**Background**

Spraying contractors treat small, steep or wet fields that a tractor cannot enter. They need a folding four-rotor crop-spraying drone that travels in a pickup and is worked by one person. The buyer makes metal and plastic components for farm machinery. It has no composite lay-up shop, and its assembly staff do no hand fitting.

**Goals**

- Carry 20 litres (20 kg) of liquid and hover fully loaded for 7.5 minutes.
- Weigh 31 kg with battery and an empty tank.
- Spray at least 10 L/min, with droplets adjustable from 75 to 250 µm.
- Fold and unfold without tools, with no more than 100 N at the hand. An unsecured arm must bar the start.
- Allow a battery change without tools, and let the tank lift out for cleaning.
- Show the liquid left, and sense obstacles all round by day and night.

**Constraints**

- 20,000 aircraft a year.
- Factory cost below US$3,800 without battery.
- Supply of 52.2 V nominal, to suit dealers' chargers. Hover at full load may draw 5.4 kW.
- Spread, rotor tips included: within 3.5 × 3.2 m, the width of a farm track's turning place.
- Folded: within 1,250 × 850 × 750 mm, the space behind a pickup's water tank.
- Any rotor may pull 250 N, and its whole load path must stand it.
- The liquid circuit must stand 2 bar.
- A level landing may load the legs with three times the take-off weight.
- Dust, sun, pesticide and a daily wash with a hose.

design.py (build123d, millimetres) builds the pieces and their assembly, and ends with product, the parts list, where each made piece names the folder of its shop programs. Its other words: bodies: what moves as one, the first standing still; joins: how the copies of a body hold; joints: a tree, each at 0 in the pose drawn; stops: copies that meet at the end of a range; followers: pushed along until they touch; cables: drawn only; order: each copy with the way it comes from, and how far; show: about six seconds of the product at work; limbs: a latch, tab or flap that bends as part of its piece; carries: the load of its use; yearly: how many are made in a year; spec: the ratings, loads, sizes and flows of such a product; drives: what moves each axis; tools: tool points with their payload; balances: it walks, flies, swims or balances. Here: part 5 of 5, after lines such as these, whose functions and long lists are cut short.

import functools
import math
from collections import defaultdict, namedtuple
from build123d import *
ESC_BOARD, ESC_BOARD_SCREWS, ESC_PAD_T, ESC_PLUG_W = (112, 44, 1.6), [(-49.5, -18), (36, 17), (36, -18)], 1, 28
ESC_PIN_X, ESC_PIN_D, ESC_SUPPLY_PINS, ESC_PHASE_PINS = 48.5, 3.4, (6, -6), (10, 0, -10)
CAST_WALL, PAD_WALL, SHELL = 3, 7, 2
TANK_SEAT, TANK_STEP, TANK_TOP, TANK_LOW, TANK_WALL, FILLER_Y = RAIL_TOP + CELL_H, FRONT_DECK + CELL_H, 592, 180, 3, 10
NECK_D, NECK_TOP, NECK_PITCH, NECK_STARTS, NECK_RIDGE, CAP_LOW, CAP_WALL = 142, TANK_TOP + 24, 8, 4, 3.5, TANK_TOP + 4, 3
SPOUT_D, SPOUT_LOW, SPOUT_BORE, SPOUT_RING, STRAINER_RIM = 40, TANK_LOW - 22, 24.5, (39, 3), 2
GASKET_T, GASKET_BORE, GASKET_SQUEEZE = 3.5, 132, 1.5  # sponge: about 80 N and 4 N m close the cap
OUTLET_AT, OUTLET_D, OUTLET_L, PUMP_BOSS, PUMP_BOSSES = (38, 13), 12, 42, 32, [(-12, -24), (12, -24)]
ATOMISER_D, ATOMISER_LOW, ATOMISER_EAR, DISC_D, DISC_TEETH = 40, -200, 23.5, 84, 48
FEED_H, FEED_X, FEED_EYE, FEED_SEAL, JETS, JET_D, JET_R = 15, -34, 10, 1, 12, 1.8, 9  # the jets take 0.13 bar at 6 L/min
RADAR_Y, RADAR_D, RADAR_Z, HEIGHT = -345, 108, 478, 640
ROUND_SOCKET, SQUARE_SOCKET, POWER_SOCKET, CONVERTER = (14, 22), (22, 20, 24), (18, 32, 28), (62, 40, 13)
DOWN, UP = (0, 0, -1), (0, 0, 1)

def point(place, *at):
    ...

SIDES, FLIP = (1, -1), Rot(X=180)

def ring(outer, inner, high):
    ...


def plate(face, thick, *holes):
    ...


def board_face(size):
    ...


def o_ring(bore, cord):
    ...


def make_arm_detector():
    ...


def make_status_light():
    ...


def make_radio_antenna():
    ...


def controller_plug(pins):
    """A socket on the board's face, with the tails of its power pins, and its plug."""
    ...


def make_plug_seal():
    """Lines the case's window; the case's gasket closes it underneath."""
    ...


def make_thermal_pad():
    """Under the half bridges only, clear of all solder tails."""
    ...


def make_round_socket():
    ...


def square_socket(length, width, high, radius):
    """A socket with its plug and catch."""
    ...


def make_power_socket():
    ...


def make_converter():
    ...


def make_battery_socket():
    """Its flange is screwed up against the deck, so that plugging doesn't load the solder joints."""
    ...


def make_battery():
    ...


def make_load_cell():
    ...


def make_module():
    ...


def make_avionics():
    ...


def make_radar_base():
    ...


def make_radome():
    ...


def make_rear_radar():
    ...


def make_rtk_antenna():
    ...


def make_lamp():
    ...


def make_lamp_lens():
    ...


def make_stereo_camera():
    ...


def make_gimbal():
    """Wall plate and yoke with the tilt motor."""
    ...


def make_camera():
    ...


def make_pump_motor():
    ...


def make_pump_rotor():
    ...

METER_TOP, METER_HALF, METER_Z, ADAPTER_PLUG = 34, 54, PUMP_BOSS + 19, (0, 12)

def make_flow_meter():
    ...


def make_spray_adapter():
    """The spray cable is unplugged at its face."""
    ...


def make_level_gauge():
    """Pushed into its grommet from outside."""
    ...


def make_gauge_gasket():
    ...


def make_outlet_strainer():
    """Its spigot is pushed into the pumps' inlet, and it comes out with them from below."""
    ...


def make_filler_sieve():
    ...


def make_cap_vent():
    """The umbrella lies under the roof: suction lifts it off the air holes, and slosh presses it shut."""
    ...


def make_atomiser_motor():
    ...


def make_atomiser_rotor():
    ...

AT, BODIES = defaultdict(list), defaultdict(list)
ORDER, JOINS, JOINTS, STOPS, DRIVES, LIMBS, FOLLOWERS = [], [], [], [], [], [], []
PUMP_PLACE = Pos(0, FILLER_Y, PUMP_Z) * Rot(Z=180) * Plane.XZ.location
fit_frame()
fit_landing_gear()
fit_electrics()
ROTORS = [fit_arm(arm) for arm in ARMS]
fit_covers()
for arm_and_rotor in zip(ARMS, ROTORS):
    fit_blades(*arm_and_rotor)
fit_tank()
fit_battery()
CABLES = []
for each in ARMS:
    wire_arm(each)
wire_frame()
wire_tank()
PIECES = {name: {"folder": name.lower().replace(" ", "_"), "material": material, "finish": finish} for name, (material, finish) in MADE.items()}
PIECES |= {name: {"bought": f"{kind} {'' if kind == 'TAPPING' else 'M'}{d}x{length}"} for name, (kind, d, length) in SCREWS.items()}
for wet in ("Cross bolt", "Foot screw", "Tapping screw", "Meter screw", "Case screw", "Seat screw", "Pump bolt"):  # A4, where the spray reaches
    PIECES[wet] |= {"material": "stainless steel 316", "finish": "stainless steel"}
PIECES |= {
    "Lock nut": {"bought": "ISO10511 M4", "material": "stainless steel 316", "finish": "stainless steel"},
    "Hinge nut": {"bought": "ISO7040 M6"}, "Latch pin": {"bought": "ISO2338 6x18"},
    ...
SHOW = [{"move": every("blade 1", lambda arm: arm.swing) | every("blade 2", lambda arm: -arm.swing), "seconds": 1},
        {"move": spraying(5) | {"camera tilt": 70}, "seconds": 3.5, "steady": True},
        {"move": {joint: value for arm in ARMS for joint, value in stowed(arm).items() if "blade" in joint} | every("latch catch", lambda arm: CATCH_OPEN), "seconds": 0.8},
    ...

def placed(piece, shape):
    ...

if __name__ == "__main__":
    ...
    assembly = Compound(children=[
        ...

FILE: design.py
        *placed("Arm detector", make_arm_detector()),  # Arm detector
        *placed("Status light", make_status_light()),  # Status light
        *placed("Radio antenna", make_radio_antenna()),  # Radio antenna
        *placed("Controller plug", controller_plug(ESC_SUPPLY_PINS)),  # Controller plug
        *placed("Motor plug", controller_plug(ESC_PHASE_PINS)),  # Motor plug
        *placed("Plug seal", make_plug_seal()),  # Plug seal
        *placed("Capacitor pad", plate(board_face((32, 38)), ESC_PAD_T)),  # Capacitor pad
        *placed("Thermal pad", make_thermal_pad()),  # Thermal pad
        *placed("Round socket", make_round_socket()),  # Round socket
        *placed("Trunk socket", square_socket(*SQUARE_SOCKET, 5)),  # Trunk socket
        *placed("Payload socket", square_socket(*SQUARE_SOCKET, 5)),  # Payload socket
        *placed("Power socket", make_power_socket()),  # Power socket
        *placed("Battery socket", make_battery_socket()),  # Battery socket
        *placed("Converter", make_converter()),  # Converter
        *placed("Battery", make_battery()),  # Battery
        *placed("Load cell", make_load_cell()),  # Load cell
        *placed("Spray controller", make_module()),  # Spray controller
        *placed("Load sensor unit", make_module()),  # Load sensor unit
        *placed("Radio module", make_module()),  # Radio module
        *placed("Avionics", make_avionics()),  # Avionics
        *placed("Radar base", make_radar_base()),  # Radar base
        *placed("Radome", make_radome()),  # Radome
        *placed("Radar seal", ring(RADAR_D + 8, RADAR_D - 0.6, SHELL)),  # Radar seal
        *placed("Rear radar", make_rear_radar()),  # Rear radar
        *placed("RTK antenna", make_rtk_antenna()),  # RTK antenna
        *placed("Lamp", make_lamp()),  # Lamp
        *placed("Lamp lens", make_lamp_lens()),  # Lamp lens
        *placed("Stereo camera", make_stereo_camera()),  # Stereo camera
        *placed("Gimbal", make_gimbal()),  # Gimbal
        *placed("Camera", make_camera()),  # Camera
        *placed("Pump motor", make_pump_motor()),  # Pump motor
        *placed("Pump rotor", make_pump_rotor()),  # Pump rotor
        *placed("Atomiser motor", make_atomiser_motor()),  # Atomiser motor
        *placed("Atomiser rotor", make_atomiser_rotor()),  # Atomiser rotor
        *placed("Feed gasket", ring(ATOMISER_D, FEED_EYE, FEED_SEAL + 0.2)),  # Feed gasket
        *placed("Flow meter", make_flow_meter()),  # Flow meter
        *placed("Spray adapter", make_spray_adapter()),  # Spray adapter
        *placed("Level gauge", make_level_gauge()),  # Level gauge
        *placed("Outlet strainer", make_outlet_strainer()),  # Outlet strainer
        *placed("Filler sieve", make_filler_sieve()),  # Filler sieve
        *placed("Cap gasket", ring(NECK_D + 1, GASKET_BORE, GASKET_T + GASKET_SQUEEZE)),  # Cap gasket
        *placed("Spout gasket", o_ring(*SPOUT_RING)),  # Spout gasket
        *placed("Gauge gasket", make_gauge_gasket()),  # Gauge gasket
        *placed("Cap vent", make_cap_vent()),  # Cap vent
    ])

product = {
    "name": "Folding 20-litre spraying quadcopter",
    "yearly": 20000,
    "pieces": PIECES,
    "bodies": dict(BODIES),
    "joins": JOINS,
    "joints": sorted(JOINTS, key=lambda joint: joint["on"] != "frame"),
    "stops": STOPS,
    "limbs": LIMBS,
    "followers": FOLLOWERS,
    "drives": DRIVES,
    "tools": [{"on": "Tank-1", "at": [0, -35, 480], "payload_kg": 20}],
    "balances": True,
    # Rails: 52.2 V from the battery through its socket to the power board, 121 A in hover and 320 A at most; two 8 A fuses there feed the trunks.
    #   12 V, 8 A from the converter on the signal board, fused for each outlet, trunk and detector. Each controller board makes its own 12 V and 3.3 V.
    # Rotor motors: controller board (80 A) by three phase leads; two cores from the power board; PWM and CAN by the arm's signal lead. No brakes or encoders.
    # Atomiser motors (own drivers) and status lights: leads from the controller's outer plug.
    # Pump motors (own drivers), flow meter and level gauge: spray adapter, then the ten-core spray cable (pump supply and return, two commands, sensor supply and return,
    #   two flow signals, level, screen) to the spray controller, whose own lead takes 12 V, the pumps' 52 V and CAN from the signal board.
    # Load cells: load sensor unit. Arm detectors, radars and lamps: their sockets on the boards. Cameras, RTK antennas and radio: avionics.
    # Stopping: the handset stops the motors, and the battery's button cuts every rail. The motors start only while each arm's detector sees its lever in the catch,
    #   which it reaches only with the arm spread and the cam shut in its saddle.
    # Water: the boards are lacquered; gaskets close each controller, and collars the covers round the battery's socket and the radar.
    "cables": CABLES,  # with the two spray hoses, which come off before the tank lifts out; each arm's leads share a braided sleeve
    "order": ORDER,
    "show": SHOW,
    "carries": [{"on": ["Tank-1"], "newtons": 200}],
    "spec": {"grams": 31000, "size": [None, None, HEIGHT], "volts": 52.2, "watts": 5400, "run_hours": 0.125,
             "loads": [{"on": "Motor mount-1", "newtons": 250, "way": UP}, {"in": "Pump housing-1", "bar": 2}],
             "flows": [{"of": "water", "bar": 0.05, "in": [0, FILLER_Y, SPOUT_LOW], "out": point(PUMP_PLACE, side * (METER_HALF + 12), OUTLET_AT[1], METER_Z), "bore": 6} for side in SIDES]},
}
